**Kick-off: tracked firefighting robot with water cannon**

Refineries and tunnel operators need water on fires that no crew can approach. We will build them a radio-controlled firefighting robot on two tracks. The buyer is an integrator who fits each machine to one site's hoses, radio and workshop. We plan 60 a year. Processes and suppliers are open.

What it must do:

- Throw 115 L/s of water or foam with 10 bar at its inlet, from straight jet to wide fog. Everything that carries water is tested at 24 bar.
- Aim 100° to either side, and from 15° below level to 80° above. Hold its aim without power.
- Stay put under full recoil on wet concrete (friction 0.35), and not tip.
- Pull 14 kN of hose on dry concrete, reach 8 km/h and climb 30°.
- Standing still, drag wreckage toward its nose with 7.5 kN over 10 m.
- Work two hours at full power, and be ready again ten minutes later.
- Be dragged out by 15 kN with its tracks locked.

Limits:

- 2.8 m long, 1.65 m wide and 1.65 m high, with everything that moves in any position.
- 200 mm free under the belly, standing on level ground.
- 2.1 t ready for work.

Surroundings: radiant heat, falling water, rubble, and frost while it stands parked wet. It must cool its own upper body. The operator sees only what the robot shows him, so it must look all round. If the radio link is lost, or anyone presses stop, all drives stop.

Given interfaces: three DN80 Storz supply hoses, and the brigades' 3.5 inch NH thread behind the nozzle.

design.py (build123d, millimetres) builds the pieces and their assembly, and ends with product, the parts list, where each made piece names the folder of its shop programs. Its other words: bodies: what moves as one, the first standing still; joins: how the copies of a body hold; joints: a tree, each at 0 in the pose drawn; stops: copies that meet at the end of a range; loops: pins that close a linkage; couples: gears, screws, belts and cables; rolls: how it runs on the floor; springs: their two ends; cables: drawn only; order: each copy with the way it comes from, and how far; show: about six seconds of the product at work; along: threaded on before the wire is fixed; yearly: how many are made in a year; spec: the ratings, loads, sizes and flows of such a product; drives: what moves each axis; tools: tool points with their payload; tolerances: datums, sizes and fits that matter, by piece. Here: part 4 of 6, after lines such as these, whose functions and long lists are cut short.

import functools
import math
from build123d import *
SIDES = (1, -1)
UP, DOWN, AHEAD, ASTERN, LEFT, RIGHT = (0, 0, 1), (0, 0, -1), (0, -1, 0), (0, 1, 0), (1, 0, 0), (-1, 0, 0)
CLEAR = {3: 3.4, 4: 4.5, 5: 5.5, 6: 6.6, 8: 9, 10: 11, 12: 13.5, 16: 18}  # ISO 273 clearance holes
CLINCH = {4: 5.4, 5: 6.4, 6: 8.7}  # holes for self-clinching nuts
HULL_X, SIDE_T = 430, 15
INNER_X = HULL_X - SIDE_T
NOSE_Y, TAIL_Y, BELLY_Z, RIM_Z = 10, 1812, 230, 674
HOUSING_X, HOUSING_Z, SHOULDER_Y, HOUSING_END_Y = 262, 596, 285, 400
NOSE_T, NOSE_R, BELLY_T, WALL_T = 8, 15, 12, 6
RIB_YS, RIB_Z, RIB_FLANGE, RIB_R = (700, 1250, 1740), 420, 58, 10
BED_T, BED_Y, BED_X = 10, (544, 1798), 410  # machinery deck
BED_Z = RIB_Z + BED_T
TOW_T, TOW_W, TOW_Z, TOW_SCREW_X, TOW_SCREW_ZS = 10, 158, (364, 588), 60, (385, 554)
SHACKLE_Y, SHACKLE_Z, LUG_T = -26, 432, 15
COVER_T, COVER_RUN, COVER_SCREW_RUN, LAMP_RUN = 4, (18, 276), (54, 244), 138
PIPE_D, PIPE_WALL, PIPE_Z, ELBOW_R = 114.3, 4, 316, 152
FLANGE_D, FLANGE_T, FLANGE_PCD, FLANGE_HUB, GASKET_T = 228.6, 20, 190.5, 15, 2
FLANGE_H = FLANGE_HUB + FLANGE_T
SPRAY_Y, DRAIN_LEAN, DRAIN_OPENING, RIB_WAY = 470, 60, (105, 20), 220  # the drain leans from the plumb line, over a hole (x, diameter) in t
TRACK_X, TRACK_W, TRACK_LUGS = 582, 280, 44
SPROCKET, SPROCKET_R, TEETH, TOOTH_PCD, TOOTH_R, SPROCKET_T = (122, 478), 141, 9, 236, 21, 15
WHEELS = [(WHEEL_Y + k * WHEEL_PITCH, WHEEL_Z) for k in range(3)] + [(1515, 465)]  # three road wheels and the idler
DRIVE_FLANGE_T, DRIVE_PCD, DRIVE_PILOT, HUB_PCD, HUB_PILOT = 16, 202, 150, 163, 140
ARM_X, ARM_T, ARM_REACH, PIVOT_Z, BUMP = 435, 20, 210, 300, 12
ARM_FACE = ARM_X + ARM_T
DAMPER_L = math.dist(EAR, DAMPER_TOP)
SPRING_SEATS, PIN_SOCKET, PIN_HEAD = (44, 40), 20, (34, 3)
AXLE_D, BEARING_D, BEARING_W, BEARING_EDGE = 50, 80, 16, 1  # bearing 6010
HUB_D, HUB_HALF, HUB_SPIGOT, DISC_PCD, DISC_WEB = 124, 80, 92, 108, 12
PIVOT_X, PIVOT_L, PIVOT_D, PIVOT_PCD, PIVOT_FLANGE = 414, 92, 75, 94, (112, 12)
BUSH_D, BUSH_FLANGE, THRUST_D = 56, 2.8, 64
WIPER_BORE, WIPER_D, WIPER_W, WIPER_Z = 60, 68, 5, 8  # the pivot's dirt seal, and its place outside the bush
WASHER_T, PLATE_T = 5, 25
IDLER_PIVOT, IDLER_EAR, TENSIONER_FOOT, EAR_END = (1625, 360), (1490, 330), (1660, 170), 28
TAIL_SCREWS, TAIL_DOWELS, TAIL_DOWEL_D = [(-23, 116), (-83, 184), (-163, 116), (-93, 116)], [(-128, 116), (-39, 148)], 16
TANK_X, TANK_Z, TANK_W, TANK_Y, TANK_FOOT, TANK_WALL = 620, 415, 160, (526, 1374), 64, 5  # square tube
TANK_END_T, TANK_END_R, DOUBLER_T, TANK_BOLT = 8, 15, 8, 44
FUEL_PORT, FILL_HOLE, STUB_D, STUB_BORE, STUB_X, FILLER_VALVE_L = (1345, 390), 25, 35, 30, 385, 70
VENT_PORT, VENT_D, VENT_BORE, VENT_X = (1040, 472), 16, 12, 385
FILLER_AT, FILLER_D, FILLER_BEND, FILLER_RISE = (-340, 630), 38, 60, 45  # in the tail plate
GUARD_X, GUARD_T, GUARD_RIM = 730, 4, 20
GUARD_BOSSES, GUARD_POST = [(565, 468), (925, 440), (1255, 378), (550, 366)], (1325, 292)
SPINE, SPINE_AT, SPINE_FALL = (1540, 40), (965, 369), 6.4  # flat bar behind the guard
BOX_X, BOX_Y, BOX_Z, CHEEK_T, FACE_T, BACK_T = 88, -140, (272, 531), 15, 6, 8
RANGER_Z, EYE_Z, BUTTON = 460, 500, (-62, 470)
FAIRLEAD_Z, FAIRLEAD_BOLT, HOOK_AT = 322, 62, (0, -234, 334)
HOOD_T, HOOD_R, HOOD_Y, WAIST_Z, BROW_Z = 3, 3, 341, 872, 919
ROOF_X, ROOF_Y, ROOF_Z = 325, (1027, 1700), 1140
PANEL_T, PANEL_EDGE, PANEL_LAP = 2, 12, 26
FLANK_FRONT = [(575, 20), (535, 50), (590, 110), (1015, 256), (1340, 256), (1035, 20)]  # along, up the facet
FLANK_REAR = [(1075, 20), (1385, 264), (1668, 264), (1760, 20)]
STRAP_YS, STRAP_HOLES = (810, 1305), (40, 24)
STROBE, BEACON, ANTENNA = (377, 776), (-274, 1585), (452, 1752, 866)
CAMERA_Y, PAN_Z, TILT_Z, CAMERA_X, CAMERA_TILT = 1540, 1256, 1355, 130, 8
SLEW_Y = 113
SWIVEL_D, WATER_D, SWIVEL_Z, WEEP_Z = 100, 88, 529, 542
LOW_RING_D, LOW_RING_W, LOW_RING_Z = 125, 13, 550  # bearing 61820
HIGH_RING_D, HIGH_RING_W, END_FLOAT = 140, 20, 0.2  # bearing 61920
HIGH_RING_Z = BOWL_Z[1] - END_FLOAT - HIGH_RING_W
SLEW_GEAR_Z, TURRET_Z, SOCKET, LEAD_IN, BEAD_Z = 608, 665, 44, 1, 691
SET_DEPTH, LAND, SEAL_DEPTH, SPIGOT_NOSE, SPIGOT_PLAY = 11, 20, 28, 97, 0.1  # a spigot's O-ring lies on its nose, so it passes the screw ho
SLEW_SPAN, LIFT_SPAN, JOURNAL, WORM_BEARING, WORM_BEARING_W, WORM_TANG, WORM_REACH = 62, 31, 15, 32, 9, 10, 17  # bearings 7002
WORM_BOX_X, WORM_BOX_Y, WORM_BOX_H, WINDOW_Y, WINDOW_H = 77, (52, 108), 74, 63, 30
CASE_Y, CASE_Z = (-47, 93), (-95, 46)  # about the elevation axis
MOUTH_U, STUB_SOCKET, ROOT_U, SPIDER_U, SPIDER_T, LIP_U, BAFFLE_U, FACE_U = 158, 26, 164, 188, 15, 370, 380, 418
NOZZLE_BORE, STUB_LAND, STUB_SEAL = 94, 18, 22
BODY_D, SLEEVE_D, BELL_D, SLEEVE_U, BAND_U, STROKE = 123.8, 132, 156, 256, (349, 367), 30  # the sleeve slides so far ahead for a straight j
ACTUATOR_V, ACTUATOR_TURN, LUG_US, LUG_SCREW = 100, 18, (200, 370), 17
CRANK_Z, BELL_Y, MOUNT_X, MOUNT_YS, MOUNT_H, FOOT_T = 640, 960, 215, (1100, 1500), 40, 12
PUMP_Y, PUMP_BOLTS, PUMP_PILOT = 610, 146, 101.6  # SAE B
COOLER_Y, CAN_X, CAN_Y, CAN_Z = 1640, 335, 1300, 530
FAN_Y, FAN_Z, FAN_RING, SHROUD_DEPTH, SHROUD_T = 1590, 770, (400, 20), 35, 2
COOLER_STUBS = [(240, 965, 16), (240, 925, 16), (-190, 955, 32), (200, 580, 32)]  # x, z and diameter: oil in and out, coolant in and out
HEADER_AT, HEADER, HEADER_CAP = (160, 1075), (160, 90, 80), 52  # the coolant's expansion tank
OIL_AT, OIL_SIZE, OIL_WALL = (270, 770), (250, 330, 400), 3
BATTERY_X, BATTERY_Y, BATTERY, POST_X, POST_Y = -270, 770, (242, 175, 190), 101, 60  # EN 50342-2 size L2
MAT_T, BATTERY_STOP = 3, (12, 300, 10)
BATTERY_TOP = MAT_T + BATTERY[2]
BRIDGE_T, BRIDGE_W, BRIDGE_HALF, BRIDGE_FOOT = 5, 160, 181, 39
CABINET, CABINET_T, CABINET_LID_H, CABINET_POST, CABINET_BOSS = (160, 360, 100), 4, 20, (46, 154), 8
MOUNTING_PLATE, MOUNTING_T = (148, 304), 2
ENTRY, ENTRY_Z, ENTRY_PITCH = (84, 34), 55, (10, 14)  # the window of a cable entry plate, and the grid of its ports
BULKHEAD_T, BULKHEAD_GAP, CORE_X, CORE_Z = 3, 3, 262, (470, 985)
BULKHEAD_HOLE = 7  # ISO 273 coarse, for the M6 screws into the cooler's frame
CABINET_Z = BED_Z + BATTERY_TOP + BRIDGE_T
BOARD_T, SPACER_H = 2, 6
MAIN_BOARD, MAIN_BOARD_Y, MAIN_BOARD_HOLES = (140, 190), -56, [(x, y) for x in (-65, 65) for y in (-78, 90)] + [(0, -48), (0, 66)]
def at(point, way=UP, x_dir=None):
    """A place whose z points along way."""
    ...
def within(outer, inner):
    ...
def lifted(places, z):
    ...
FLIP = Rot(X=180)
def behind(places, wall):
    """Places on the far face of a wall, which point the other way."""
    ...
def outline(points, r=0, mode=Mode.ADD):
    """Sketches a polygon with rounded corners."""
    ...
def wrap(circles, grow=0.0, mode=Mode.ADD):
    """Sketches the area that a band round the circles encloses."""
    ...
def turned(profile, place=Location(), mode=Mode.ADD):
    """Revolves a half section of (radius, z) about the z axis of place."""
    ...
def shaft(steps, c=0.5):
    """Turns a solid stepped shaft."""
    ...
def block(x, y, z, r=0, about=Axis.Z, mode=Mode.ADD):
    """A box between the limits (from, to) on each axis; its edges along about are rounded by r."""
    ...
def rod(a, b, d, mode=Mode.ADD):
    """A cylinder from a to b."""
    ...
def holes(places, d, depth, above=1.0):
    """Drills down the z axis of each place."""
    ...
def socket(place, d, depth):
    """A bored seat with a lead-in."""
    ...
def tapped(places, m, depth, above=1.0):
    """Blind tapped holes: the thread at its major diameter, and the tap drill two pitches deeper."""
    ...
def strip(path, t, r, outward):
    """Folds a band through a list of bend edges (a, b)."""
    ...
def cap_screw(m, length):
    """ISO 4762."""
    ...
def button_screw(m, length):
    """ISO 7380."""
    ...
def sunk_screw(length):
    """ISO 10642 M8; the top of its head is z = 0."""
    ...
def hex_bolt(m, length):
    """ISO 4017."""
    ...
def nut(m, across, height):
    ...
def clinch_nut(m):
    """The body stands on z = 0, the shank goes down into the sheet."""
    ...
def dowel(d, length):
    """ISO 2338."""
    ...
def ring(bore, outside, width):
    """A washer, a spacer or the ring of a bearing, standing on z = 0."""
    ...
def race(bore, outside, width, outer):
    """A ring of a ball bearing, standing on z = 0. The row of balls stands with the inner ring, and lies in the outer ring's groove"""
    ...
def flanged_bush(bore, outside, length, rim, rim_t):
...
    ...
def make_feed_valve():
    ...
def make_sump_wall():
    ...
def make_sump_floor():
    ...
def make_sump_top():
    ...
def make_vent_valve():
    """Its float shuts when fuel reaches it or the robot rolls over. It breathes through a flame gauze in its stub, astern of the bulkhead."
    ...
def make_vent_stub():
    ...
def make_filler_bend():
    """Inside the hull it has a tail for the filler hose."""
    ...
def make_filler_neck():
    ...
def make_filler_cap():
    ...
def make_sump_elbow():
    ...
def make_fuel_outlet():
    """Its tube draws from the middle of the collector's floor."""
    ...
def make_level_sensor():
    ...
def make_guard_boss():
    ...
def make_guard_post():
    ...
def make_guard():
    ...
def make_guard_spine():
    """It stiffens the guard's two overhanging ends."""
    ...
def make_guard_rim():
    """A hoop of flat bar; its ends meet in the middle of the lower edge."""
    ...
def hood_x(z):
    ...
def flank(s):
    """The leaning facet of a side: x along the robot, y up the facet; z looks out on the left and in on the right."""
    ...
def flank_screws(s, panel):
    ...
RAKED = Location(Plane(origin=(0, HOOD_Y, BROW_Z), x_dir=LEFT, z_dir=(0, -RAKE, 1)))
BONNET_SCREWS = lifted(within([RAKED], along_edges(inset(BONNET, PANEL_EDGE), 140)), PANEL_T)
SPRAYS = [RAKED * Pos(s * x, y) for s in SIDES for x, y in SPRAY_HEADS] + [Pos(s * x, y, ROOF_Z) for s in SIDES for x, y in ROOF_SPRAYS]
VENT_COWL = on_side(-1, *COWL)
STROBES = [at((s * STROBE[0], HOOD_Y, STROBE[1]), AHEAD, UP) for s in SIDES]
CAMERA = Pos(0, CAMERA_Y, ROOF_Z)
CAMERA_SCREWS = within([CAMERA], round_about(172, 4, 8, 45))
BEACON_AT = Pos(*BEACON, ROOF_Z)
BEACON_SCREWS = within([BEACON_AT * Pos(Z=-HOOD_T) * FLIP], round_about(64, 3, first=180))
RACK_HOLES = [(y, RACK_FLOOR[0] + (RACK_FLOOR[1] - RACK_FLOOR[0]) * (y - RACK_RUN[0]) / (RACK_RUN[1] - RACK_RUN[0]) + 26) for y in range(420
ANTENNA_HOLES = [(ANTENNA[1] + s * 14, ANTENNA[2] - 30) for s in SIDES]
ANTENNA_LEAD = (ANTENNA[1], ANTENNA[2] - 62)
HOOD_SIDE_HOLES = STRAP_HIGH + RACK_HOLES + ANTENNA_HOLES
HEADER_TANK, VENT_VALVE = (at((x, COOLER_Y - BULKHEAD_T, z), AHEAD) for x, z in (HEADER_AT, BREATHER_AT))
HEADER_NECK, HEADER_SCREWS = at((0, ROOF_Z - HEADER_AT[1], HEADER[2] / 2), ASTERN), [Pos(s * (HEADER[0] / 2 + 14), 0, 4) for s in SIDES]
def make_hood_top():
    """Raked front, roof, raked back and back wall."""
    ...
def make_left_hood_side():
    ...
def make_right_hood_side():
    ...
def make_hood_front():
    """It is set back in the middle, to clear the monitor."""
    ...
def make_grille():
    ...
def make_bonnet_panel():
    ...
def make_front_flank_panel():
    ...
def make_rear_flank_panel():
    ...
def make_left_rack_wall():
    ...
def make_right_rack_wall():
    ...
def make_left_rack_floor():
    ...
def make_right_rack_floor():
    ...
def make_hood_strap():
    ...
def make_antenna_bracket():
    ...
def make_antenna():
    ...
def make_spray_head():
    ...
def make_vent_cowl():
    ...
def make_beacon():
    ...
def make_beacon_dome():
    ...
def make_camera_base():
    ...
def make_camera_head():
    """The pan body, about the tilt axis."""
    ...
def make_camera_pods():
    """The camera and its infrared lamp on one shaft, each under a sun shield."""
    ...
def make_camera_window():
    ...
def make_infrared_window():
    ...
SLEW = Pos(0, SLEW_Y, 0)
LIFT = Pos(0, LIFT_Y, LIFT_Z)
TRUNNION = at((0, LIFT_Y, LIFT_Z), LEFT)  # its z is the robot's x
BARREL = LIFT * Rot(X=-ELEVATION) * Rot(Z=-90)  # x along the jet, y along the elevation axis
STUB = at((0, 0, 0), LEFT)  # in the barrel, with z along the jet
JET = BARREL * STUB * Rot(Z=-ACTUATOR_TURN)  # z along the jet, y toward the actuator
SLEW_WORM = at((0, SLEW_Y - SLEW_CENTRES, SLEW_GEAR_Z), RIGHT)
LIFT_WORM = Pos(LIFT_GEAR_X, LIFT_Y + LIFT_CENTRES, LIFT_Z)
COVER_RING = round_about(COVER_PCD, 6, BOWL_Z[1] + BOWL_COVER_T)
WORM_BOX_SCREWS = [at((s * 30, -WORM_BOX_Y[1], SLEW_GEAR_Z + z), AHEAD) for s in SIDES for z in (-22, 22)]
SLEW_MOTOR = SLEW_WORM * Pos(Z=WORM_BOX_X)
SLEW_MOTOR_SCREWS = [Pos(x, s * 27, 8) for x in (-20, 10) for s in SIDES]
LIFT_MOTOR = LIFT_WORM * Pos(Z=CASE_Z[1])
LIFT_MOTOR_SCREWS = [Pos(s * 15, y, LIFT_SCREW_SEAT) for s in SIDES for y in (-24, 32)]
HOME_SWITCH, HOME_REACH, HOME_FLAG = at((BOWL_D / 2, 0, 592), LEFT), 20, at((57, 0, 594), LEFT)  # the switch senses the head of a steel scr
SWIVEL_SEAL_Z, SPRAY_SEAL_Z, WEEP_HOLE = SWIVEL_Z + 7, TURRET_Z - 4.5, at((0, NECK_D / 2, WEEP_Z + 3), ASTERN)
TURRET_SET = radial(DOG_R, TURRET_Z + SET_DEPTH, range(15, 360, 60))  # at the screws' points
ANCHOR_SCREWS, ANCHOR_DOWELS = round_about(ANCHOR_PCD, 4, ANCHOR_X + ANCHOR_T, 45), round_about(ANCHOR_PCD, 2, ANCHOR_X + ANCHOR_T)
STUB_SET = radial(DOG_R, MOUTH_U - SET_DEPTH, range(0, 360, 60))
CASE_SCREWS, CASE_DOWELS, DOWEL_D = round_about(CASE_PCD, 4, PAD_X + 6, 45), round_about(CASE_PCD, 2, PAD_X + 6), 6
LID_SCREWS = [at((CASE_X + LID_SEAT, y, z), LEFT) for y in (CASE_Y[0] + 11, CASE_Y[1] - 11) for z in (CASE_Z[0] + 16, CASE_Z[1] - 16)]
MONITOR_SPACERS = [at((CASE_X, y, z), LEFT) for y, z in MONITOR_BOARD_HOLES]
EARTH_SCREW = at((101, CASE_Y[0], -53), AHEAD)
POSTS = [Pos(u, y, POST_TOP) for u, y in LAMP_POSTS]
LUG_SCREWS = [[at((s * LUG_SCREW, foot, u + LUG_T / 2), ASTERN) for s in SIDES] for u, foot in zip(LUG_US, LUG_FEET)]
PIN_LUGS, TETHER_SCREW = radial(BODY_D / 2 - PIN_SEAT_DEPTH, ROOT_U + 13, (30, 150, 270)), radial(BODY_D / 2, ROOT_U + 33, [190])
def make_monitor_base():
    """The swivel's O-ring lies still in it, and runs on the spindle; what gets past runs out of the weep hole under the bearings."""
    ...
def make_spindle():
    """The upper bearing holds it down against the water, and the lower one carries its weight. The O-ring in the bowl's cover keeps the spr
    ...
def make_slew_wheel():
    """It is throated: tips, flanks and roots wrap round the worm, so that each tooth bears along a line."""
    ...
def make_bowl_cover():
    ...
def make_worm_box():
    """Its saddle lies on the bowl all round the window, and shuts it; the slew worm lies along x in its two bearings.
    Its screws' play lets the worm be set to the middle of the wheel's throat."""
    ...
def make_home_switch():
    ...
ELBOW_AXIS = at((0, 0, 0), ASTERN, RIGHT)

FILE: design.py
def make_actuator_rod():
    with BuildPart() as part:
        shaft([(14, LUG_US[0] + LUG_T + 10 + STROKE, LUG_US[1]), (8, LUG_US[1], LUG_US[1] + LUG_T + 9)])
    return part.part


# ---------------------------------------------------------------- engine bay

ENGINE = Pos(0, BELL_Y, CRANK_Z)
MOUNTS = [Pos(s * MOUNT_X, y, BED_Z) for s in SIDES for y in MOUNT_YS]
PUMP_SCREWS = [at((s * PUMP_BOLTS / 2, BELL_Y - 16, CRANK_Z), AHEAD) for s in SIDES]
FUEL_WAY, FILLER_WAY = (-287, 1015), (FILLER_AT[0], 1556)
FUEL_FILTER, FUEL_FILTER_FEET = Pos(-205, 1300, BED_Z), [Pos(0, s * 76, 4) for s in SIDES]
COOLER = Pos(0, COOLER_Y, BED_Z)
COOLER_SCREWS = [COOLER * Pos(s * 270, y, 4) for s in SIDES for y in (-16, 86)]
BULKHEAD_SCREWS = [at((s * (CORE_X + 16), COOLER_Y - BULKHEAD_T, z), AHEAD) for s in SIDES for z in (500, 730, 960)]
CANS = [Pos(s * CAN_X, CAN_Y, CAN_Z) for s in SIDES]
CAN_FEET = [Pos(0, s * 190, BED_Z + 4 - CAN_Z) for s in SIDES]
OIL = Pos(*OIL_AT, BED_Z)
OIL_FEET = [Pos(x * (OIL_SIZE[0] / 2 - 25), y * (OIL_SIZE[1] / 2 + 20), WALL_T) for x in SIDES for y in SIDES]
OIL_TOP = WALL_T + OIL_SIZE[2] + WALL_T
OIL_FILTER, OIL_FILLER, OIL_DRAIN = Pos(-30, 70, OIL_TOP), Pos(20, -80, OIL_TOP), at((RIB_WAY - OIL_AT[0], 110, 0), DOWN, ASTERN)
FILTER_SCREWS = [Pos(0, s * 52, 10) for s in SIDES]
BRIDGE = Pos(BATTERY_X, BATTERY_Y, BED_Z)
BATTERIES = [BRIDGE * Rot(Z=turn) * Pos(0, BATTERY[1] / 2 + 0.2, MAT_T) for turn in (180, 0)]  # back to back, so unlike poles lie on each side
PLUS_POST, MINUS_POST = (Pos(s * POST_X, POST_Y, BATTERY[2]) for s in (-1, 1))  # on each battery: terminal layout 0
BATTERY_STOPS = [BRIDGE * Pos(X=s * ((BATTERY[0] + BATTERY_STOP[0]) / 2 + 0.5)) for s in SIDES]
BRIDGE_FEET = [Pos(x * 50, y * (BRIDGE_HALF + BRIDGE_FOOT - 12), BRIDGE_T) for x in SIDES for y in SIDES]
CONTROL = Pos(BATTERY_X, BATTERY_Y, CABINET_Z)
CABINET_FEET = [Pos(x * 55, y * 165, 7.5) for x in SIDES for y in SIDES]
CABINET_LID = [Pos(x * 71, y * 170, CABINET[2] - 6) for x in SIDES for y in SIDES]
CABINET_ENTRIES = [at((0, s * CABINET[1] / 2, ENTRY_Z), (0, s, 0)) for s in SIDES]
PLATE_SCREWS = [Pos(s * 64, y, MOUNTING_T) for s in SIDES for y in (-100, 135)]
MOUNTING = CONTROL * Pos(Z=CABINET_BOSS)
BOARD_POSTS = [Pos(x, MAIN_BOARD_Y + y, MOUNTING_T) for x, y in MAIN_BOARD_HOLES]
RADIOS = [Pos(s * 28, 96, MOUNTING_T) for s in SIDES]
RADIO_SCREWS = [Pos(0, s * 48, 4) for s in SIDES]


def make_machinery_deck():
    with BuildPart() as part:
        with BuildSketch(Plane.XY.offset(RIB_Z)):
            outline([(-BED_X, BED_Y[0]), (-60, BED_Y[0]), (-40, BED_Y[0] + 20), (40, BED_Y[0] + 20), (60, BED_Y[0]), (BED_X, BED_Y[0]), (BED_X, BED_Y[1]), (-BED_X, BED_Y[1])], 10)
            with Locations((0, 1010), (0, 1520)):
                RectangleRounded(260, 300, 40, mode=Mode.SUBTRACT)
            with Locations(FILLER_WAY):
                SlotOverall(76, 48, rotation=90, mode=Mode.SUBTRACT)
            with Locations(*[(s * BED_X, VENT_PORT[0]) for s in SIDES]):  # it goes down past the vent stubs, and past the filler
                RectangleRounded(2 * (BED_X - VENT_X + 5), VENT_D + 12, 10, mode=Mode.SUBTRACT)
            with Locations((FILLER_AT[0], BED_Y[1])):
                RectangleRounded(FILLER_D + 10, 92, 10, mode=Mode.SUBTRACT)
        extrude(amount=BED_T)
        holes(BED_SCREWS, CLEAR[8], BED_T)
        holes([Pos(*FUEL_WAY, BED_Z)], 40, BED_T)
        holes([OIL * OIL_DRAIN * FLIP], 70, BED_T)
        holes(MOUNTS, 10, BED_T)
        holes(COOLER_SCREWS + within(CANS, CAN_FEET) + within([OIL], OIL_FEET) + within([BRIDGE], BRIDGE_FEET) + within([FUEL_FILTER], FUEL_FILTER_FEET), 8, 20)
    return part.part


def make_engine_mount():
    with BuildPart() as part:
        turned([(0, -BED_T), (5, -BED_T), (5, 0), (35, 0), (35, 4), (31, MOUNT_H / 2), (35, MOUNT_H - 4), (35, MOUNT_H), (0, MOUNT_H)])
        tapped([Pos(Z=MOUNT_H)], 10, 16)
    return part.part


def make_engine():
    """About the crankshaft, with the flywheel housing's face at y = 0."""
    foot = BED_Z + MOUNT_H - CRANK_Z
    with BuildPart() as part:
        turned([(0, 0), (110, 0), (188, 24), (188, 100), (0, 100)], at((0, 0, 0), ASTERN))  # flywheel housing
        block((-135, 135), (100, 580), (-110, 210), 14, Axis.Y)  # crankcase
        block((-105, 105), (120, 560), (-190, -110), 24, Axis.Y)  # sump
        block((-110, 110), (110, 570), (210, 310), 8)  # head
        block((-75, 75), (125, 555), (310, 378), 26, Axis.Y)  # rocker cover
        rod((0, 220, 378), (0, 220, 398), 52)  # oil filler
        for s in SIDES:  # exhaust manifold on the left, inlet on the right
            rod((s * 150, 170, 255), (s * 150, 510, 255), 62)
            for y in (190, 290, 390, 490):
                rod((s * 100, y, 255), (s * 150, y, 255), 38)
        rod((175, 200, -20), (175, 400, -20), 96)  # starter
        rod((170, 380, 110), (170, 510, 110), 128)  # alternator
        block((-200, -135), (220, 420), (40, 160), 10)  # injection pump
        rod((-135, 470, -20), (-230, 470, -20), 84)  # oil filter
        rod((0, 580, 0), (0, 606, 0), 150)  # crank pulley
        fan, hub = FAN_Y - BELL_Y, FAN_Z - CRANK_Z
        rod((0, 580, hub), (0, fan + 18, hub), 96)  # water pump and fan hub
        with Locations(at((0, fan, hub), ASTERN)):
            with PolarLocations(115, 7):
                Box(150, 62, 4, rotation=(28, 0, 0))
        for s in SIDES:
            for y in MOUNT_YS:
                block((s * 120, s * (MOUNT_X + 35)), (y - BELL_Y - 32, y - BELL_Y + 32), (foot, foot + FOOT_T))
                block((s * 100, s * 150), (y - BELL_Y - 32, y - BELL_Y + 32), (foot, -80))
        holes(within([ENGINE.inverse()], lifted(MOUNTS, MOUNT_H + FOOT_T)), CLEAR[10], FOOT_T)
        holes([at((0, 0, 0), AHEAD)], PUMP_PILOT + 0.1, 12)
        holes([at((0, 0, 0), AHEAD)], 22.3, 44)
        tapped(within([ENGINE.inverse()], lifted(PUMP_SCREWS, -16)), 12, 24)
    return part.part


def make_pump():
    """Two closed-circuit pumps and their charge pump, with the solenoids and the brake valve on top."""
    front = PUMP_Y - BELL_Y
    with BuildPart() as part:
        with BuildSketch(Plane.XZ):
            wrap([(-PUMP_BOLTS / 2, 0, 16), (0, -2, 62), (PUMP_BOLTS / 2, 0, 16), (0, 2, 62)])
        extrude(amount=16)
        rod((0, 0, 0), (0, 9, 0), PUMP_PILOT)
        rod((0, 9, 0), (0, 41, 0), 22.2)
        block((-58, 58), (front, -16), (-80, 80), 16, Axis.Y)
        for y in (-100, -240):
            block((-30, 30), (y - 35, y + 35), (80, 125), 4)
            rod((-85, y, 104), (85, y, 104), 38)
        block((-40, 40), (front + 6, front + 60), (80, 130), 4)
        for x in (-30, 30):
            for z in (-50, -5):
                rod((x, front, z), (x, front - 14, z), 30)
        holes(within([ENGINE.inverse()], PUMP_SCREWS), CLEAR[12], 16)
    return part.part


def make_cooler():
    """Radiator and oil cooler in one frame. The shroud covers the whole core, and its ring two thirds of the blades' depth."""
    (bore, ring_l), x, (low, high) = FAN_RING, CORE_X - 2, (CORE_Z[0] + 2 - BED_Z, CORE_Z[1] - 2 - BED_Z)
    mouth = at((0, -SHROUD_DEPTH - ring_l, FAN_Z - BED_Z), AHEAD)
    with BuildPart() as part:
        block((-290, 290), (0, 70), (4, 570), 10, Axis.Y)
        block((-290, 290), (-30, 100), (0, 4))
        for z in range(60, 540, 40):
            block((-250, 250), (66, 70), (z, z + 28), mode=Mode.SUBTRACT)
        block((-x, x), (-SHROUD_DEPTH, 0), (low, high), 12, Axis.Y)
        block((SHROUD_T - x, x - SHROUD_T), (SHROUD_T - SHROUD_DEPTH, 0), (low + SHROUD_T, high - SHROUD_T), 10, Axis.Y, Mode.SUBTRACT)
        turned([(0, 0), (bore / 2 + 4, 0), (bore / 2 + 4, -ring_l), (0, -ring_l)], mouth)
        socket(mouth, bore, ring_l + SHROUD_T)
        for u, z, d in COOLER_STUBS:
            rod((u, 0, z - BED_Z), (u, mouth.position.Y, z - BED_Z), d)
        holes(within([COOLER.inverse()], COOLER_SCREWS), CLEAR[8], 4)
        tapped(within([COOLER.inverse()], lifted(BULKHEAD_SCREWS, -BULKHEAD_T)), 6, 10)
    return part.part


def make_header_tank():
    """The highest point of the coolant's circuit; it is checked and filled from outside the hood."""
    w, h, depth = HEADER
    with BuildPart() as part:
        block((-w / 2, w / 2), (-h / 2, h / 2), (0, depth), 14)
        block((-w / 2 - 26, w / 2 + 26), (-15, 15), (0, 4), 6)
        turned([(0, -25), (19, -25), (19, -2), (HEADER_CAP / 2, -2), (HEADER_CAP / 2, 18, 3), (0, 18)], HEADER_NECK)
        holes(HEADER_SCREWS, CLEAR[6], 4)
    return part.part


def make_cooler_bulkhead():
    """It shuts the bay round the cooler, so the fan draws only from the intakes and blows only out of the back. The hoses and leads pass in edge trim, which is left out"""
    hull, hood, top = INNER_X - BULKHEAD_GAP, HOOD_T + BULKHEAD_GAP, ROOF_Z - HOOD_T - BULKHEAD_GAP
    side = [(hull, BED_Z + 4), (hull, RIM_Z + BULKHEAD_GAP), (HULL_X - hood, RIM_Z + BULKHEAD_GAP), (HULL_X - hood, WAIST_Z), (hood_x(top) - hood, top)]
    with BuildPart() as part:
        with BuildSketch(Plane.XZ.offset(-COOLER_Y)):
            outline(side + [(-x, z) for x, z in side[::-1]], 3)
            outline([(-CORE_X, CORE_Z[0]), (CORE_X, CORE_Z[0]), (CORE_X, CORE_Z[1]), (-CORE_X, CORE_Z[1])], 12, Mode.SUBTRACT)
            outline([(-HULL_X, 635), (-388, 635, 10), (-388, 780, 10), (-HULL_X, 780)], mode=Mode.SUBTRACT)  # the loom
            with Locations((FILLER_AT[0], 550)):
                SlotOverall(96, 46, rotation=90, mode=Mode.SUBTRACT)
            with Locations((CAN_X, EXHAUST_Z)):
                Circle(30, mode=Mode.SUBTRACT)
            with Locations((330, 680)):  # the leads of the starter and the alternator
                Circle(18, mode=Mode.SUBTRACT)
        extrude(amount=BULKHEAD_T)
        holes(BULKHEAD_SCREWS, BULKHEAD_HOLE, BULKHEAD_T)
        holes(within([HEADER_TANK], HEADER_SCREWS), CLINCH[6], 4 + BULKHEAD_T)
        holes([VENT_VALVE], 22.4, BULKHEAD_T)
    return part.part


def make_fuel_filter():
    with BuildPart() as part:
        block((-24, 24), (-88, 88), (0, 4), 10)
        turned([(0, 4), (36, 4), (42, 14), (42, 150), (0, 150)])
        block((-44, 44), (-46, 46), (150, 190), 10)
        rod((0, -46, 170), (0, -62, 170), 16)
        block((-54, -44), (8, 44), (164, 176), 2)  # the cock's lever
        holes(FUEL_FILTER_FEET, CLEAR[8], 4)
    return part.part


def canister(d, half):
    foot = BED_Z - CAN_Z
    turned([(0, -half), (d / 2, -half, 14), (d / 2, half, 14), (0, half)], at((0, 0, 0), ASTERN))
    for s in SIDES:
        block((-25, 25), (s * 96, s * 104), (foot, -d / 2 + 12))
        block((-25, 25), (s * 96, s * 205), (foot, foot + 4))
    holes(CAN_FEET, CLEAR[8], 4)


def make_silencer():
    with BuildPart() as part:
        canister(136, 165)
        rod((0, 40, 60), (0, 40, 95), 50)
    return part.part


def make_air_cleaner():
    with BuildPart() as part:
        canister(140, 160)
        rod((0, -100, 60), (0, -100, 150), 56)
        rod((0, -100, 150), (0, -100, 185), 110)
        rod((0, 40, 60), (0, 40, 95), 50)
    return part.part


def make_oil_tank_floor():
    with BuildPart() as part:
        block((-OIL_SIZE[0] / 2 - 8, OIL_SIZE[0] / 2 + 8), (-OIL_SIZE[1] / 2 - 34, OIL_SIZE[1] / 2 + 34), (0, WALL_T), 8)
        holes(OIL_FEET, CLEAR[8], WALL_T)
        holes([OIL_DRAIN], 16, WALL_T)
    return part.part


def make_oil_drain():
    with BuildPart() as part:
        rod((0, 0, -WALL_T), (0, 0, 0), 16)
        block((-11, 11), (-11, 11), (0, 36), 3)
        rod((11, 0, 26), (30, 0, 26), 13)
    return part.part

def make_oil_tank_wall():
    """Two of these, turned half round, close the tank."""
    x, y = OIL_SIZE[0] / 2, OIL_SIZE[1] / 2
    with BuildPart() as part:
        strip([((u, v, WALL_T), (u, v, WALL_T + OIL_SIZE[2])) for u, v in ((-x, -y), (x, -y), (x, y - OIL_WALL))], OIL_WALL, HOOD_R, AHEAD)
    return part.part


def make_oil_tank_top():
    with BuildPart() as part:
        block((-OIL_SIZE[0] / 2 - 6, OIL_SIZE[0] / 2 + 6), (-OIL_SIZE[1] / 2 - 6, OIL_SIZE[1] / 2 + 6), (OIL_TOP - WALL_T, OIL_TOP), 8)
        holes([OIL_FILTER], 76, WALL_T)
        holes([OIL_FILLER], 32, WALL_T)
        holes(within([OIL_FILTER], FILTER_SCREWS), 6, 10 + WALL_T)
    return part.part


def make_oil_filter():
    with BuildPart() as part:
        shaft([(75, -240, 0), (84, 0, 64)], 3)
        block((-14, 14), (-64, 64), (0, 10), 10)
        rod((-56, 0, 34), (56, 0, 34), 36)
        holes(FILTER_SCREWS, CLEAR[6], 10)
    return part.part


def make_battery():
    x, y, h = BATTERY
    with BuildPart() as part:
        block((-x / 2, x / 2), (-y / 2, y / 2), (0, h))
        fillet(part.edges() - part.edges().group_by(Axis.Z)[0], 6)
        for s in SIDES:
            block((s * (POST_X - 20), s * x), (POST_Y - 22, y), (h - 20, h), mode=Mode.SUBTRACT)
            rod((s * POST_X, POST_Y, h - 20), (s * POST_X, POST_Y, h), 18)
    return part.part


def make_battery_mat():
    """As the bridge squeezes it, from 4 thick."""
    with BuildPart() as part:
        block((-BATTERY[0] / 2, BATTERY[0] / 2), (-BATTERY[1], BATTERY[1]), (0, MAT_T), 6)
    return part.part


def make_battery_stop():
    x, y, h = BATTERY_STOP
    with BuildPart() as part:
        block((-x / 2, x / 2), (-y / 2, y / 2), (0, h))
    return part.part


def make_battery_bridge():
    """It clamps both batteries down, and carries the control box."""
    top, leg, toe = BATTERY_TOP, BRIDGE_HALF - BRIDGE_T, BRIDGE_HALF + BRIDGE_FOOT
    path = [(-toe, 0), (-leg, 0), (-leg, top), (leg, top), (leg, 0), (toe, 0)]
    with BuildPart() as part:
        strip([((-BRIDGE_W / 2, y, z), (BRIDGE_W / 2, y, z)) for y, z in path], BRIDGE_T, BRIDGE_T, DOWN)
        holes(BRIDGE_FEET, CLEAR[8], BRIDGE_T)
        holes(lifted(CABINET_FEET, top + BRIDGE_T), 5, 8 + BRIDGE_T)
    return part.part


def cabinet_shell(low, high, floor, roof):
    """Walls and corner posts, round the room between floor and roof."""
    (x, y), (post_x, post_y) = (CABINET[0] / 2, CABINET[1] / 2), CABINET_POST
    block((-x, x), (-y, y), (low, high), 8)
    block((CABINET_T - x, x - CABINET_T), (-post_y, post_y), (floor, roof), mode=Mode.SUBTRACT)
    block((-post_x, post_x), (CABINET_T - y, y - CABINET_T), (floor, roof), mode=Mode.SUBTRACT)


def make_control_box():
    """Its fixing screws and those of its lid lie in the corner posts, outside the lid's gasket."""
    rim = CABINET[2] - CABINET_LID_H
    with BuildPart() as part:
        cabinet_shell(0, rim, CABINET_T, rim)
        for screw in PLATE_SCREWS:
            turned([(0, CABINET_T), (6, CABINET_T), (6, CABINET_BOSS), (0, CABINET_BOSS)], screw * Pos(Z=-MOUNTING_T))
        holes(lifted(PLATE_SCREWS, CABINET_BOSS - MOUNTING_T), 4, 6.5)
        holes(CABINET_FEET, CLEAR[5], 8)
        holes(CABINET_FEET, 10, 0, rim)
        holes(lifted(CABINET_LID, 6 - CABINET_LID_H), 5, 14)
        with BuildSketch(*[Plane(entry) for entry in CABINET_ENTRIES]):
            RectangleRounded(*ENTRY, 4)
        extrude(amount=-CABINET_T, mode=Mode.SUBTRACT)
    return part.part


def make_control_lid():
    rim = CABINET[2] - CABINET_LID_H
    with BuildPart() as part:
        cabinet_shell(rim, CABINET[2], rim, CABINET[2] - CABINET_T)
        holes(CABINET_LID, CLEAR[5], CABINET_LID_H)
        holes(CABINET_LID, 9.5, 0, 6)
    return part.part


def make_entry_plate():
    """Each port is shut by a membrane, which its lead pierces and seals in; the membranes are left out"""
    w, h = ENTRY[0] / 2, ENTRY[1] / 2
    with BuildPart() as part:
        block((-w - 4, w + 4), (-h - 4, h + 4), (0, 3), 8)
        block((-w, w), (-h, h), (-CABINET_T, 0), 4)
        block((-w - 1, w + 1), (-h - 1, h + 1), (-CABINET_T - 2, -CABINET_T), 5)
        holes([Pos(Z=3) * port for port in GridLocations(*ENTRY_PITCH, 8, 2).local_locations], 8, CABINET_T + 5)
    return part.part


def make_mounting_plate():
    with BuildPart() as part:
        block(*[(-size / 2, size / 2) for size in MOUNTING_PLATE], (0, MOUNTING_T), 4)
        holes(PLATE_SCREWS, CLEAR[4], MOUNTING_T)
        holes(BOARD_POSTS, 4.2, MOUNTING_T)
        holes(within(RADIOS, RADIO_SCREWS), CLINCH[4], 4 + MOUNTING_T)
    return part.part


def make_main_board():
    with BuildPart() as part:
        with BuildSketch():
            Rectangle(*MAIN_BOARD)
            with Locations(*MAIN_BOARD_HOLES):
                Circle(1.6, mode=Mode.SUBTRACT)
        extrude(amount=BOARD_T)
    return part.part


def make_standoff():
    return ring(3, 4.2, 8)


def make_radio():
    with BuildPart() as part:
        block((-26, 26), (-54, 54), (0, 4), 4)
        block((-26, 26), (-40, 40), (4, 30), 3)
        holes(RADIO_SCREWS, CLEAR[4], 4)
    return part.part


# ---------------------------------------------------------------- where the copies go

HERE = [Location()]
SLEW_PHASE, LIFT_PHASE = 180, 230  # the worms' threads lie in the gaps of their wheels
HULL_SIDES = [Pos(X=INNER_X), Pos(X=-HULL_X)]
HOUSING_WALLS = [Pos(X=HOUSING_X), Pos(X=-HOUSING_X - WALL_T)]
HATCH_SCREWS = within(HATCHES, HATCH_HOLES)
GASKETS = lifted(FLANGES, FLANGE_H)
FLANGE_WASHERS = within(lifted(GASKETS, GASKET_T + FLANGE_T), FLANGE_RING)
FLANGE_BOLTS = lifted(FLANGE_WASHERS, 3)
HULL_GROMMETS = [NOSE_GROMMET, *BULKHEAD_GROMMETS]
TOW_WASHERS = within(TOW_PLATES, TOW_HOLES)
SHACKLES = [plate * Pos(0, SHACKLE_Y, SHACKLE_Z) * Rot(Z=90 - 90 * s) for s, plate in zip(SIDES, TOW_PLATES)]  # each pin's head is outboard
COVER_SCREWS, LAMP_SCREWS = within(COVERS, COVER_HOLES), within(LAMP_FEET, [Pos(Z=-COVER_T) * FLIP])
CHEEKS = [Pos(X=s * (BOX_X - CHEEK_T / 2)) for s in SIDES]
PANEL_NUTS = behind([STOP_BUTTON, ISOLATOR], WALL_T) + behind([WINCH_BUTTON], CHEEK_T) + behind(DRAIN_COCKS, WALL_T) + behind([VENT_COWL], HOOD_T) + behind([TOW_PUMP], WALL_T) + behind([VENT_VALVE], BULKHEAD_T)
CLIP_SCREWS = DECK_CLIPS + [at((s * HOUSING_X, *WALL_CLIP), (-s, 0, 0)) for s in SIDES] + both([CHEEK_CLIP], BOX_X) + [FACE_CLIP]
HOOK = Pos(*HOOK_AT)

DRIVE_SCREWS = within(DRIVES, lifted(DRIVE_RING, DRIVE_FLANGE_T))
SPROCKET_SCREWS = within(SPROCKETS, lifted(HUB_RING, HALF_GAP + SPROCKET_T))
PIVOT_BUSHES = within(PIVOTS, [Pos(), Pos(Z=-PIVOT_L) * FLIP])
PIVOT_SCREWS = within(PIVOTS, [p * FLIP for p in lifted(PIVOT_RING, INNER_X - PIVOT_X - PIVOT_FLANGE[1])])
END_WASHERS = lifted(HUBS, HUB_HALF) + within(PIVOTS, [Pos(Z=PIVOT_END) * FLIP])
END_SCREWS = lifted(END_WASHERS, WASHER_T)
DISC_SCREWS = within(DISCS, lifted(DISC_RING, DISC_WEB))
DAMPER_PINS = HULL_PINS + ARM_PINS
TAIL_ARMS, IDLER_ARMS = ([Pos(s * (ARM_FACE - t / 2), *point) for s in SIDES] for t, point in ((PLATE_T, WHEELS[2]), (ARM_T, IDLER_PIVOT)))
TAIL_ARM_SCREWS = both(TAIL_HOLES, ARM_FACE)
TANK_SCREWS, GUARD_SCREWS = both(TANK_HOLES, HULL_X + TANK_END_T), both(GUARD_BOSSES + [GUARD_POST], GUARD_X + GUARD_T)

FLANKS = [flank(1), flank(-1) * Pos(Z=-PANEL_T)]
PANEL_SCREWS = BONNET_SCREWS + [p for s in SIDES for panel in (FLANK_FRONT, FLANK_REAR) for p in flank_screws(s, panel)]
HOOD_SIDES = ((1, "Left hood side"), (-1, "Right hood side"))
STRAPS = both([(y, RIM_Z) for y in STRAP_YS])
STRAP_SCREWS, RACK_SCREWS, BRACKET_SCREWS = (both(points, HULL_X + HOOD_T) for points in (STRAP_LOW + STRAP_HIGH, RACK_HOLES, ANTENNA_HOLES))
ANTENNA_BRACKETS = [Pos(s * HULL_X, *ANTENNA[1:]) * Rot(Z=90 - 90 * s) for s in SIDES]
ANTENNAS = [Pos(s * ANTENNA[0], *ANTENNA[1:]) for s in SIDES]
MARKERS = STROBES + TAIL_LAMPS
MARKER_SCREWS = within(MARKERS, MARKER_HOLES)
CLINCH_NUTS = {  # self-clinching nuts, by thread and by the sheet that holds them
    5: {"Hood top": behind(BONNET_SCREWS, PANEL_T + HOOD_T), **{sheet: behind(flank_screws(s, FLANK_FRONT) + flank_screws(s, FLANK_REAR), PANEL_T + HOOD_T) for s, sheet in HOOD_SIDES}},
    6: {"Hood top": behind(CAMERA_SCREWS, 8 + HOOD_T), **{sheet: behind([on_side(s, y, z) for y, z in HOOD_SIDE_HOLES], HOOD_T) for s, sheet in HOOD_SIDES},
        "Cooler bulkhead": behind(within([HEADER_TANK], HEADER_SCREWS), 4 + BULKHEAD_T)},
    4: {"Hood front": behind(within(STROBES, MARKER_HOLES), 4 + HOOD_T), "Mounting plate": behind(within(within([MOUNTING], RADIOS), RADIO_SCREWS), 4 + MOUNTING_T)},
}
PAN = Pos(0, CAMERA_Y, TILT_Z)
TILT = PAN * Rot(X=-CAMERA_TILT)
WINDOWS = [TILT * at((s * CAMERA_X, -96, 0), AHEAD) for s in SIDES]

LOW_BEARING, HIGH_BEARING = (SLEW * Pos(Z=z) for z in (LOW_RING_Z, HIGH_RING_Z))
WORMS = [SLEW_WORM * Rot(Z=SLEW_PHASE), LIFT_WORM * Rot(Z=LIFT_PHASE)]
WORM_BEARINGS = [p * Pos(Z=z) for p, span in ((SLEW_WORM, SLEW_SPAN), (LIFT_WORM, LIFT_SPAN)) for z in (-span - WORM_BEARING_W, span)]
WORM_SHIMS = lifted(WORM_BEARINGS[1::2], WORM_BEARING_W)
MOTOR_OUTPUTS = [WORMS[0] * Pos(Z=WORM_BOX_X), WORMS[1] * Pos(Z=CASE_Z[1])]
TIE_SHAFT = BARREL * ELBOW_AXIS
MONITOR_SCREWS = {"Bowl screw": within([SLEW], COVER_RING), "Worm box screw": within([SLEW], WORM_BOX_SCREWS), "Slew motor screw": within([SLEW_MOTOR], SLEW_MOTOR_SCREWS),
                  "Turret set screw": within([SLEW], TURRET_SET), "Anchor screw": within([TIE_SHAFT], ANCHOR_SCREWS), "Stub set screw": within([BARREL * STUB], STUB_SET),
                  "Case screw": within([TRUNNION], CASE_SCREWS), "Lift motor screw": within([LIFT_MOTOR], LIFT_MOTOR_SCREWS), "Lid screw": within([LIFT], LID_SCREWS),
                  "Spacer screw": within([LIFT], lifted(MONITOR_SPACERS, SPACER_H + BOARD_T)), "Monitor lamp screw": within([BARREL], lifted(POSTS, 4)),
                  "Body lug screw": within([JET], LUG_SCREWS[0]), "Sleeve lug screw": within([JET], LUG_SCREWS[1]), "Baffle screw": [JET * Pos(Z=BAFFLE_U + 22)],
                  "Pin lug": within([JET], PIN_LUGS), "Tether screw": within([JET], TETHER_SCREW), "Earth screw": [LIFT * EARTH_SCREW]}
SPIGOT_SEALS = [JET * Pos(Z=MOUTH_U - STUB_SEAL), SLEW * Pos(Z=TURRET_Z + SEAL_DEPTH)]
ACTUATOR = JET * Pos(Y=ACTUATOR_V) * Rot(Z=ACTUATOR_TURN)
ACTUATOR_NUTS = [ACTUATOR * Pos(Z=LUG_US[0]) * FLIP, ACTUATOR * Pos(Z=LUG_US[1] + LUG_T)]

ENGINE_SCREWS = lifted(MOUNTS, MOUNT_H + FOOT_T)
BAY_SCREWS = COOLER_SCREWS + within(CANS, CAN_FEET) + within([OIL], OIL_FEET) + within([BRIDGE], BRIDGE_FEET) + within([FUEL_FILTER], FUEL_FILTER_FEET)
STANDOFFS = within([MOUNTING], lifted(BOARD_POSTS, -MOUNTING_T))
BOARD = MOUNTING * Pos(0, MAIN_BOARD_Y, 8)
FILLERS = [FUEL_FILLER * FILLER_MOUTH, OIL * OIL_FILLER]


def copies(piece, places):
    return [place * piece for place in places]


if __name__ == "__main__":
    assembly = Compound(children=[
        Pos(Z=BELLY_Z) * make_belly_plate(),  # Belly plate-1
        *copies(make_belly_hatch(), HATCHES),  # Belly hatch
        *copies(sunk_screw(16), HATCH_SCREWS),  # Hatch screw
        *copies(make_hull_side(), HULL_SIDES),  # Hull side
        Pos() * make_nose_plate(),  # Nose plate-1
        Pos() * make_tail_plate(),  # Tail plate-1
        *copies(make_housing_wall(), HOUSING_WALLS),  # Housing wall
        Pos() * make_monitor_deck(),  # Monitor deck-1
        *copies(make_rib(), [Pos(Y=y) for y in RIB_YS]),  # Rib
        Pos(Z=PIPE_Z) * make_water_main(),  # Water main-1
        Pos(0, SLEW_Y + ELBOW_R, PIPE_Z + ELBOW_R) * make_pipe_elbow(),  # Pipe elbow-1
        *copies(make_pipe_flange(), FLANGES),  # Pipe flange
        *copies(make_flange_gasket(), GASKETS),  # Flange gasket
        *copies(ring(17, 30, 3), FLANGE_WASHERS),  # Flange washer
        *copies(hex_bolt(16, 40), FLANGE_BOLTS),  # Flange bolt
        GASKETS[1] * Pos(Z=GASKET_T) * make_inlet(),  # Inlet-1
        *copies(make_spray_socket(), SPRAY_SOCKETS),  # Spray socket
        SPRAY_SOCKETS[0] * Pos(Z=34) * make_spray_valve(),  # Spray valve-1
        SPRAY_SOCKETS[1] * Pos(Z=34) * make_drain_valve(),  # Drain valve-1
        *copies(make_drain_cock(), DRAIN_COCKS),  # Drain cock
        TOW_PUMP * make_tow_pump(),  # Tow pump-1
        FUEL_FILLER * make_filler_bend(),  # Filler bend-1
        *copies(button_screw(6, 10), CLIP_SCREWS),  # Clip screw
        *copies(make_hull_pin(), HULL_PINS),  # Hull pin
        *copies(make_guard_post(), both([GUARD_POST], GUARD_X)),  # Guard post
        *copies(grommet(32, 24, NOSE_T), HULL_GROMMETS),  # Hull grommet
        *copies(grommet(STUB_D + 2 * GROMMET_WALL, STUB_D - 2, SIDE_T), FUEL_GROMMETS),  # Fuel grommet
        *copies(grommet(VENT_D + 2 * GROMMET_WALL, VENT_D - 1, SIDE_T), VENT_GROMMETS),  # Vent grommet
        *copies(make_tow_plate(), TOW_PLATES),  # Tow plate
        *copies(make_tow_lug(), TOW_PLATES),  # Tow lug
        *copies(ring(10.5, 20, 2), TOW_WASHERS),  # Tow washer
        *copies(cap_screw(10, 30), lifted(TOW_WASHERS, 2)),  # Tow screw
        *copies(nut(10, 16, 8.4), within(behind(TOW_WASHERS, TOW_T + NOSE_T), [Rot(Z=30)])),  # Tow nut
        *copies(make_shackle_bow(), SHACKLES),  # Shackle bow
        *copies(make_shackle_pin(), within(SHACKLES, [at((0, 0, 0), LEFT)])),  # Shackle pin
        *copies(make_housing_cover(), COVERS),  # Housing cover
        *copies(cap_screw(8, 12), COVER_SCREWS),  # Cover screw
        *copies(make_work_lamp_foot(), LAMP_FEET),  # Work lamp foot
        *copies(make_work_lamp(), WORK_LAMPS),  # Work lamp
        *copies(make_work_lamp_lens(), WORK_LAMPS),  # Work lamp lens
        *copies(cap_screw(8, 12), LAMP_SCREWS),  # Lamp screw
        STOP_BUTTON * make_stop_button(),  # Stop button-1
        ISOLATOR * make_isolator(),  # Isolator-1
        *copies(nut(22, 27, 4), PANEL_NUTS),  # Panel nut
        FUSE_BOX * make_fuse_box(),  # Fuse box-1
        *copies(button_screw(4, 10), within([FUSE_BOX], FUSE_SCREWS)),  # Fuse box screw

        Pos() * make_winch_back(),  # Winch back-1
        *copies(make_winch_cheek(), CHEEKS),  # Winch cheek
        Pos() * make_winch_roof(),  # Winch roof-1
        Pos() * make_winch_floor(),  # Winch floor-1
        Pos() * make_winch_face(),  # Winch face-1
        at((BOX_X, *BUTTON), LEFT) * grommet(22.4, 19, CHEEK_T),  # Cheek grommet-1
        *copies(cap_screw(8, 16), BACK_SCREWS),  # Back screw
        *copies(button_screw(6, 16), FACE_SCREWS),  # Face screw
        WINCH * make_winch(),  # Winch-1
        WINCH * make_winch_end_cap(),  # Winch end cap-1
        WINCH * make_winch_clutch(),  # Winch clutch-1
        WINCH * make_winch_drum(),  # Winch drum-1
        *copies(cap_screw(8, 25), WINCH_SCREWS),  # Winch screw
        FAIRLEAD * make_fairlead_frame(),  # Fairlead frame-1
        FAIRLEAD * make_fairlead_rollers(),  # Fairlead rollers-1
        *copies(button_screw(8, 14), FAIRLEAD_SCREWS),  # Fairlead screw
        HOOK * make_hook(),  # Hook-1
        HOOK * make_pull_strap(),  # Pull strap-1
        RANGER * make_ranger(),  # Ranger-1
        *copies(cap_screw(5, 12), RANGER_SCREWS),  # Ranger screw
        DRIVING_CAMERA * make_driving_camera(),  # Driving camera-1
        WINCH_BUTTON * make_winch_button(),  # Winch button-1

        *copies(make_track(), [Pos(X=s * TRACK_X) for s in SIDES]),  # Track
        *copies(make_drive_motor(), DRIVES),  # Drive motor

        *copies(make_drive_hub(), SPROCKETS),  # Drive hub
        *copies(cap_screw(10, 30), DRIVE_SCREWS),  # Drive screw
        *copies(make_sprocket_ring(), within(SPROCKETS, [Pos(Z=-HALF_GAP - SPROCKET_T), Pos(Z=HALF_GAP)])),  # Sprocket ring
        *copies(make_sprocket(), SPROCKETS),  # Sprocket
        *copies(cap_screw(10, 160), SPROCKET_SCREWS),  # Sprocket screw
        *copies(make_pivot_housing(), PIVOTS),  # Pivot housing
        *copies(flanged_bush(AXLE_D, BUSH_D, 32, THRUST_D, BUSH_FLANGE), PIVOT_BUSHES),  # Pivot bush
        *copies(cap_screw(10, 25), PIVOT_SCREWS),  # Pivot screw
        *copies(make_arm(), ARM_PLATES),  # Arm
        *copies(make_pivot_shaft(), PIVOTS),  # Pivot shaft
        *copies(make_pivot_wiper(), lifted(PIVOTS, WIPER_Z)),  # Pivot wiper
        *copies(make_pivot_nipple(), lifted(PIVOTS, PIVOT_NOSE)),  # Pivot nipple
        *copies(make_arm_pin(), ARM_PINS),  # Arm pin
        *copies(make_tail_arm(), TAIL_ARMS),  # Tail arm
        *copies(cap_screw(16, 40), TAIL_ARM_SCREWS),  # Tail arm screw
        *copies(dowel(TAIL_DOWEL_D, 40), both(TAIL_PINS, INNER_X)),  # Tail arm dowel
        *copies(make_idler_arm(), IDLER_ARMS),  # Idler arm
        *copies(make_axle(), HUBS),  # Axle
        *copies(make_wheel_hub(), HUBS),  # Wheel hub
        *copies(make_wheel_inner_ring(), WHEEL_BEARINGS),  # Wheel inner ring
        *copies(ring(AXLE_D + 12.6, BEARING_D, BEARING_W), WHEEL_BEARINGS),  # Wheel outer ring
        *copies(make_bearing_spacer(), HUBS),  # Bearing spacer
        *copies(make_end_washer(), END_WASHERS),  # End washer
        *copies(cap_screw(12, 25), END_SCREWS),  # End screw
        *copies(make_hub_cap(), lifted(HUBS, HUB_HALF + 10)),  # Hub cap
        *copies(make_wheel_disc(), DISCS),  # Wheel disc
        *copies(make_tyre(), DISCS),  # Tyre
        *copies(cap_screw(8, 25), DISC_SCREWS),  # Disc screw
        *copies(make_damper_body(), DAMPERS),  # Damper body
        *copies(make_damper_rod(), DAMPERS),  # Damper rod
        *copies(make_damper_spring(), lifted(DAMPERS, SPRING_SEATS[1] - DAMPER_L)),  # Damper spring
        *copies(make_tensioner_body(), TENSIONERS),  # Tensioner body
        *copies(make_tensioner_rod(), TENSIONERS),  # Tensioner rod
        *copies(make_tensioner_spring(), lifted(TENSIONERS, SPRING_SEATS[1] - TENSIONER_L)),  # Tensioner spring
        *copies(make_damper_pin(), DAMPER_PINS),  # Damper pin
        *copies(cap_screw(10, 60), lifted(DAMPER_PINS, PIN_END + PIN_HEAD[1])),  # Eye screw
        TANKS[0] * make_left_fuel_tank(),  # Left fuel tank-1
        TANKS[1] * make_right_fuel_tank(),  # Right fuel tank-1
        *copies(make_tank_end(), TANK_ENDS),  # Tank end
        *copies(make_tank_doubler(), [Pos(s * (TANK_X + (TANK_W + DOUBLER_T) / 2), 0, TANK_Z) for s in SIDES]),  # Tank doubler
        *copies(make_track_skid(), [Pos(s * TRACK_X, 0, TANK_Z + TANK_W / 2) for s in SIDES]),  # Track skid
        *copies(make_tank_stub(), TANK_STUBS),  # Tank stub
        *copies(make_filler_valve(), TANK_STUBS),  # Filler valve
        *copies(make_feed_stub(), FEED_STUBS),  # Feed stub
        *copies(make_feed_valve(), FEED_STUBS),  # Feed valve
        *copies(make_vent_stub(), both([VENT_PORT], VENT_X)),  # Vent stub
        *copies(make_guard_boss(), both(GUARD_BOSSES, GUARD_X)),  # Guard boss
        *copies(cap_screw(10, 20), TANK_SCREWS),  # Tank screw
        FILLERS[0] * make_filler_neck(),  # Filler neck-1
        FILLERS[0] * make_filler_cap(),  # Filler cap-1
        VENT_VALVE * make_vent_valve(),  # Vent valve-1
        SUMP * make_sump_floor(),  # Sump floor-1
        SUMP * make_sump_wall(),  # Sump wall-1
        SUMP * make_sump_top(),  # Sump top-1
        *copies(cap_screw(8, 16), within([SUMP], SUMP_FEET)),  # Sump screw
        *copies(make_sump_elbow(), within([SUMP], SUMP_ELBOWS)),  # Sump elbow
        SUMP * FUEL_OUTLET * make_fuel_outlet(),  # Fuel outlet-1
        SUMP * LEVEL_SENSOR * make_level_sensor(),  # Level sensor-1
        *copies(make_guard(), [Pos(X=s * (GUARD_X + GUARD_T / 2)) for s in SIDES]),  # Guard
        *copies(make_guard_rim(), [Pos(X=s * (GUARD_X - GUARD_RIM / 2)) for s in SIDES]),  # Guard rim
        *copies(make_guard_spine(), [Pos(s * (GUARD_X - GUARD_RIM / 2), *SPINE_AT) * Rot(X=-SPINE_FALL) for s in SIDES]),  # Guard spine
        *copies(button_screw(8, 16), GUARD_SCREWS),  # Guard screw

        Pos() * make_hood_top(),  # Hood top-1
        Pos() * make_left_hood_side(),  # Left hood side-1
        Pos() * make_right_hood_side(),  # Right hood side-1
        Pos() * make_hood_front(),  # Hood front-1
        Pos() * make_grille(),  # Grille-1
        RAKED * make_bonnet_panel(),  # Bonnet panel-1
        *copies(make_front_flank_panel(), FLANKS),  # Front flank panel
        *copies(make_rear_flank_panel(), FLANKS),  # Rear flank panel
        *copies(button_screw(5, 8), PANEL_SCREWS),  # Panel screw
        *copies(make_hood_strap(), STRAPS),  # Hood strap
        *copies(button_screw(6, 10), STRAP_SCREWS),  # Strap screw
        Pos() * make_left_rack_wall(),  # Left rack wall-1
        Pos() * make_right_rack_wall(),  # Right rack wall-1
        Pos() * make_left_rack_floor(),  # Left rack floor-1
        Pos() * make_right_rack_floor(),  # Right rack floor-1
        *copies(button_screw(6, 10), RACK_SCREWS),  # Rack screw
        *copies(make_antenna_bracket(), ANTENNA_BRACKETS),  # Antenna bracket
        *copies(button_screw(6, 10), BRACKET_SCREWS),  # Bracket screw
        *copies(make_antenna(), ANTENNAS),  # Antenna
        *copies(nut(10, 16, 5), behind(ANTENNAS, HOOD_T)),  # Antenna nut
        *copies(grommet(12, 8, HOOD_T), both([ANTENNA_LEAD])),  # Antenna grommet
        *copies(make_spray_head(), SPRAYS),  # Spray head
        *copies(nut(8, 13, 6.8), behind(SPRAYS, HOOD_T)),  # Spray nut
        VENT_COWL * make_vent_cowl(),  # Vent cowl-1
        *copies(make_marker_lamp(), MARKERS),  # Marker lamp
        *copies(make_marker_lens(), MARKERS),  # Marker lens
        *copies(button_screw(4, 10), MARKER_SCREWS),  # Marker screw
        BEACON_AT * make_beacon(),  # Beacon-1
        BEACON_AT * make_beacon_dome(),  # Beacon dome-1
        *copies(button_screw(5, 10), BEACON_SCREWS),  # Beacon screw
        CAMERA * make_camera_base(),  # Camera base-1
        PAN * make_camera_head(),  # Camera head-1
        TILT * make_camera_pods(),  # Camera pods-1
        WINDOWS[0] * make_infrared_window(),  # Infrared window-1
        WINDOWS[1] * make_camera_window(),  # Camera window-1
        *copies(cap_screw(6, 16), CAMERA_SCREWS),  # Camera screw
        *copies(clinch_nut(4), sum(CLINCH_NUTS[4].values(), [])),  # Clinch nut M4
        *copies(clinch_nut(5), sum(CLINCH_NUTS[5].values(), [])),  # Clinch nut M5
        *copies(clinch_nut(6), sum(CLINCH_NUTS[6].values(), [])),  # Clinch nut M6

        SLEW * make_monitor_base(),  # Monitor base-1
        SLEW * make_spindle(),  # Spindle-1
        SLEW * HOME_FLAG * cap_screw(5, 6),  # Flag screw-1
        *copies(o_ring(92, 3), SPIGOT_SEALS),  # Spigot seal
        SLEW * Pos(Z=SWIVEL_SEAL_Z) * o_ring(99, 3),  # Swivel seal-1
        SLEW * Pos(Z=SPRAY_SEAL_Z) * o_ring(95, 3),  # Cover seal-1
        LOW_BEARING * race(SWIVEL_D, LOW_RING_D, LOW_RING_W, False),  # Slew inner ring-1
        LOW_BEARING * race(SWIVEL_D, LOW_RING_D, LOW_RING_W, True),  # Slew outer ring-1
        HIGH_BEARING * race(SWIVEL_D, HIGH_RING_D, HIGH_RING_W, False),  # Upper slew inner ring-1
        HIGH_BEARING * race(SWIVEL_D, HIGH_RING_D, HIGH_RING_W, True),  # Upper slew outer ring-1
        SLEW * Pos(Z=SLEW_GEAR_Z) * make_slew_wheel(),  # Slew wheel-1
        SLEW * make_bowl_cover(),  # Bowl cover-1
        *copies(button_screw(6, 16), MONITOR_SCREWS["Bowl screw"]),  # Bowl screw
        SLEW * HOME_SWITCH * make_home_switch(),  # Home switch-1
        SLEW * make_worm_box(),  # Worm box-1
        *copies(cap_screw(6, 45), MONITOR_SCREWS["Worm box screw"]),  # Worm box screw
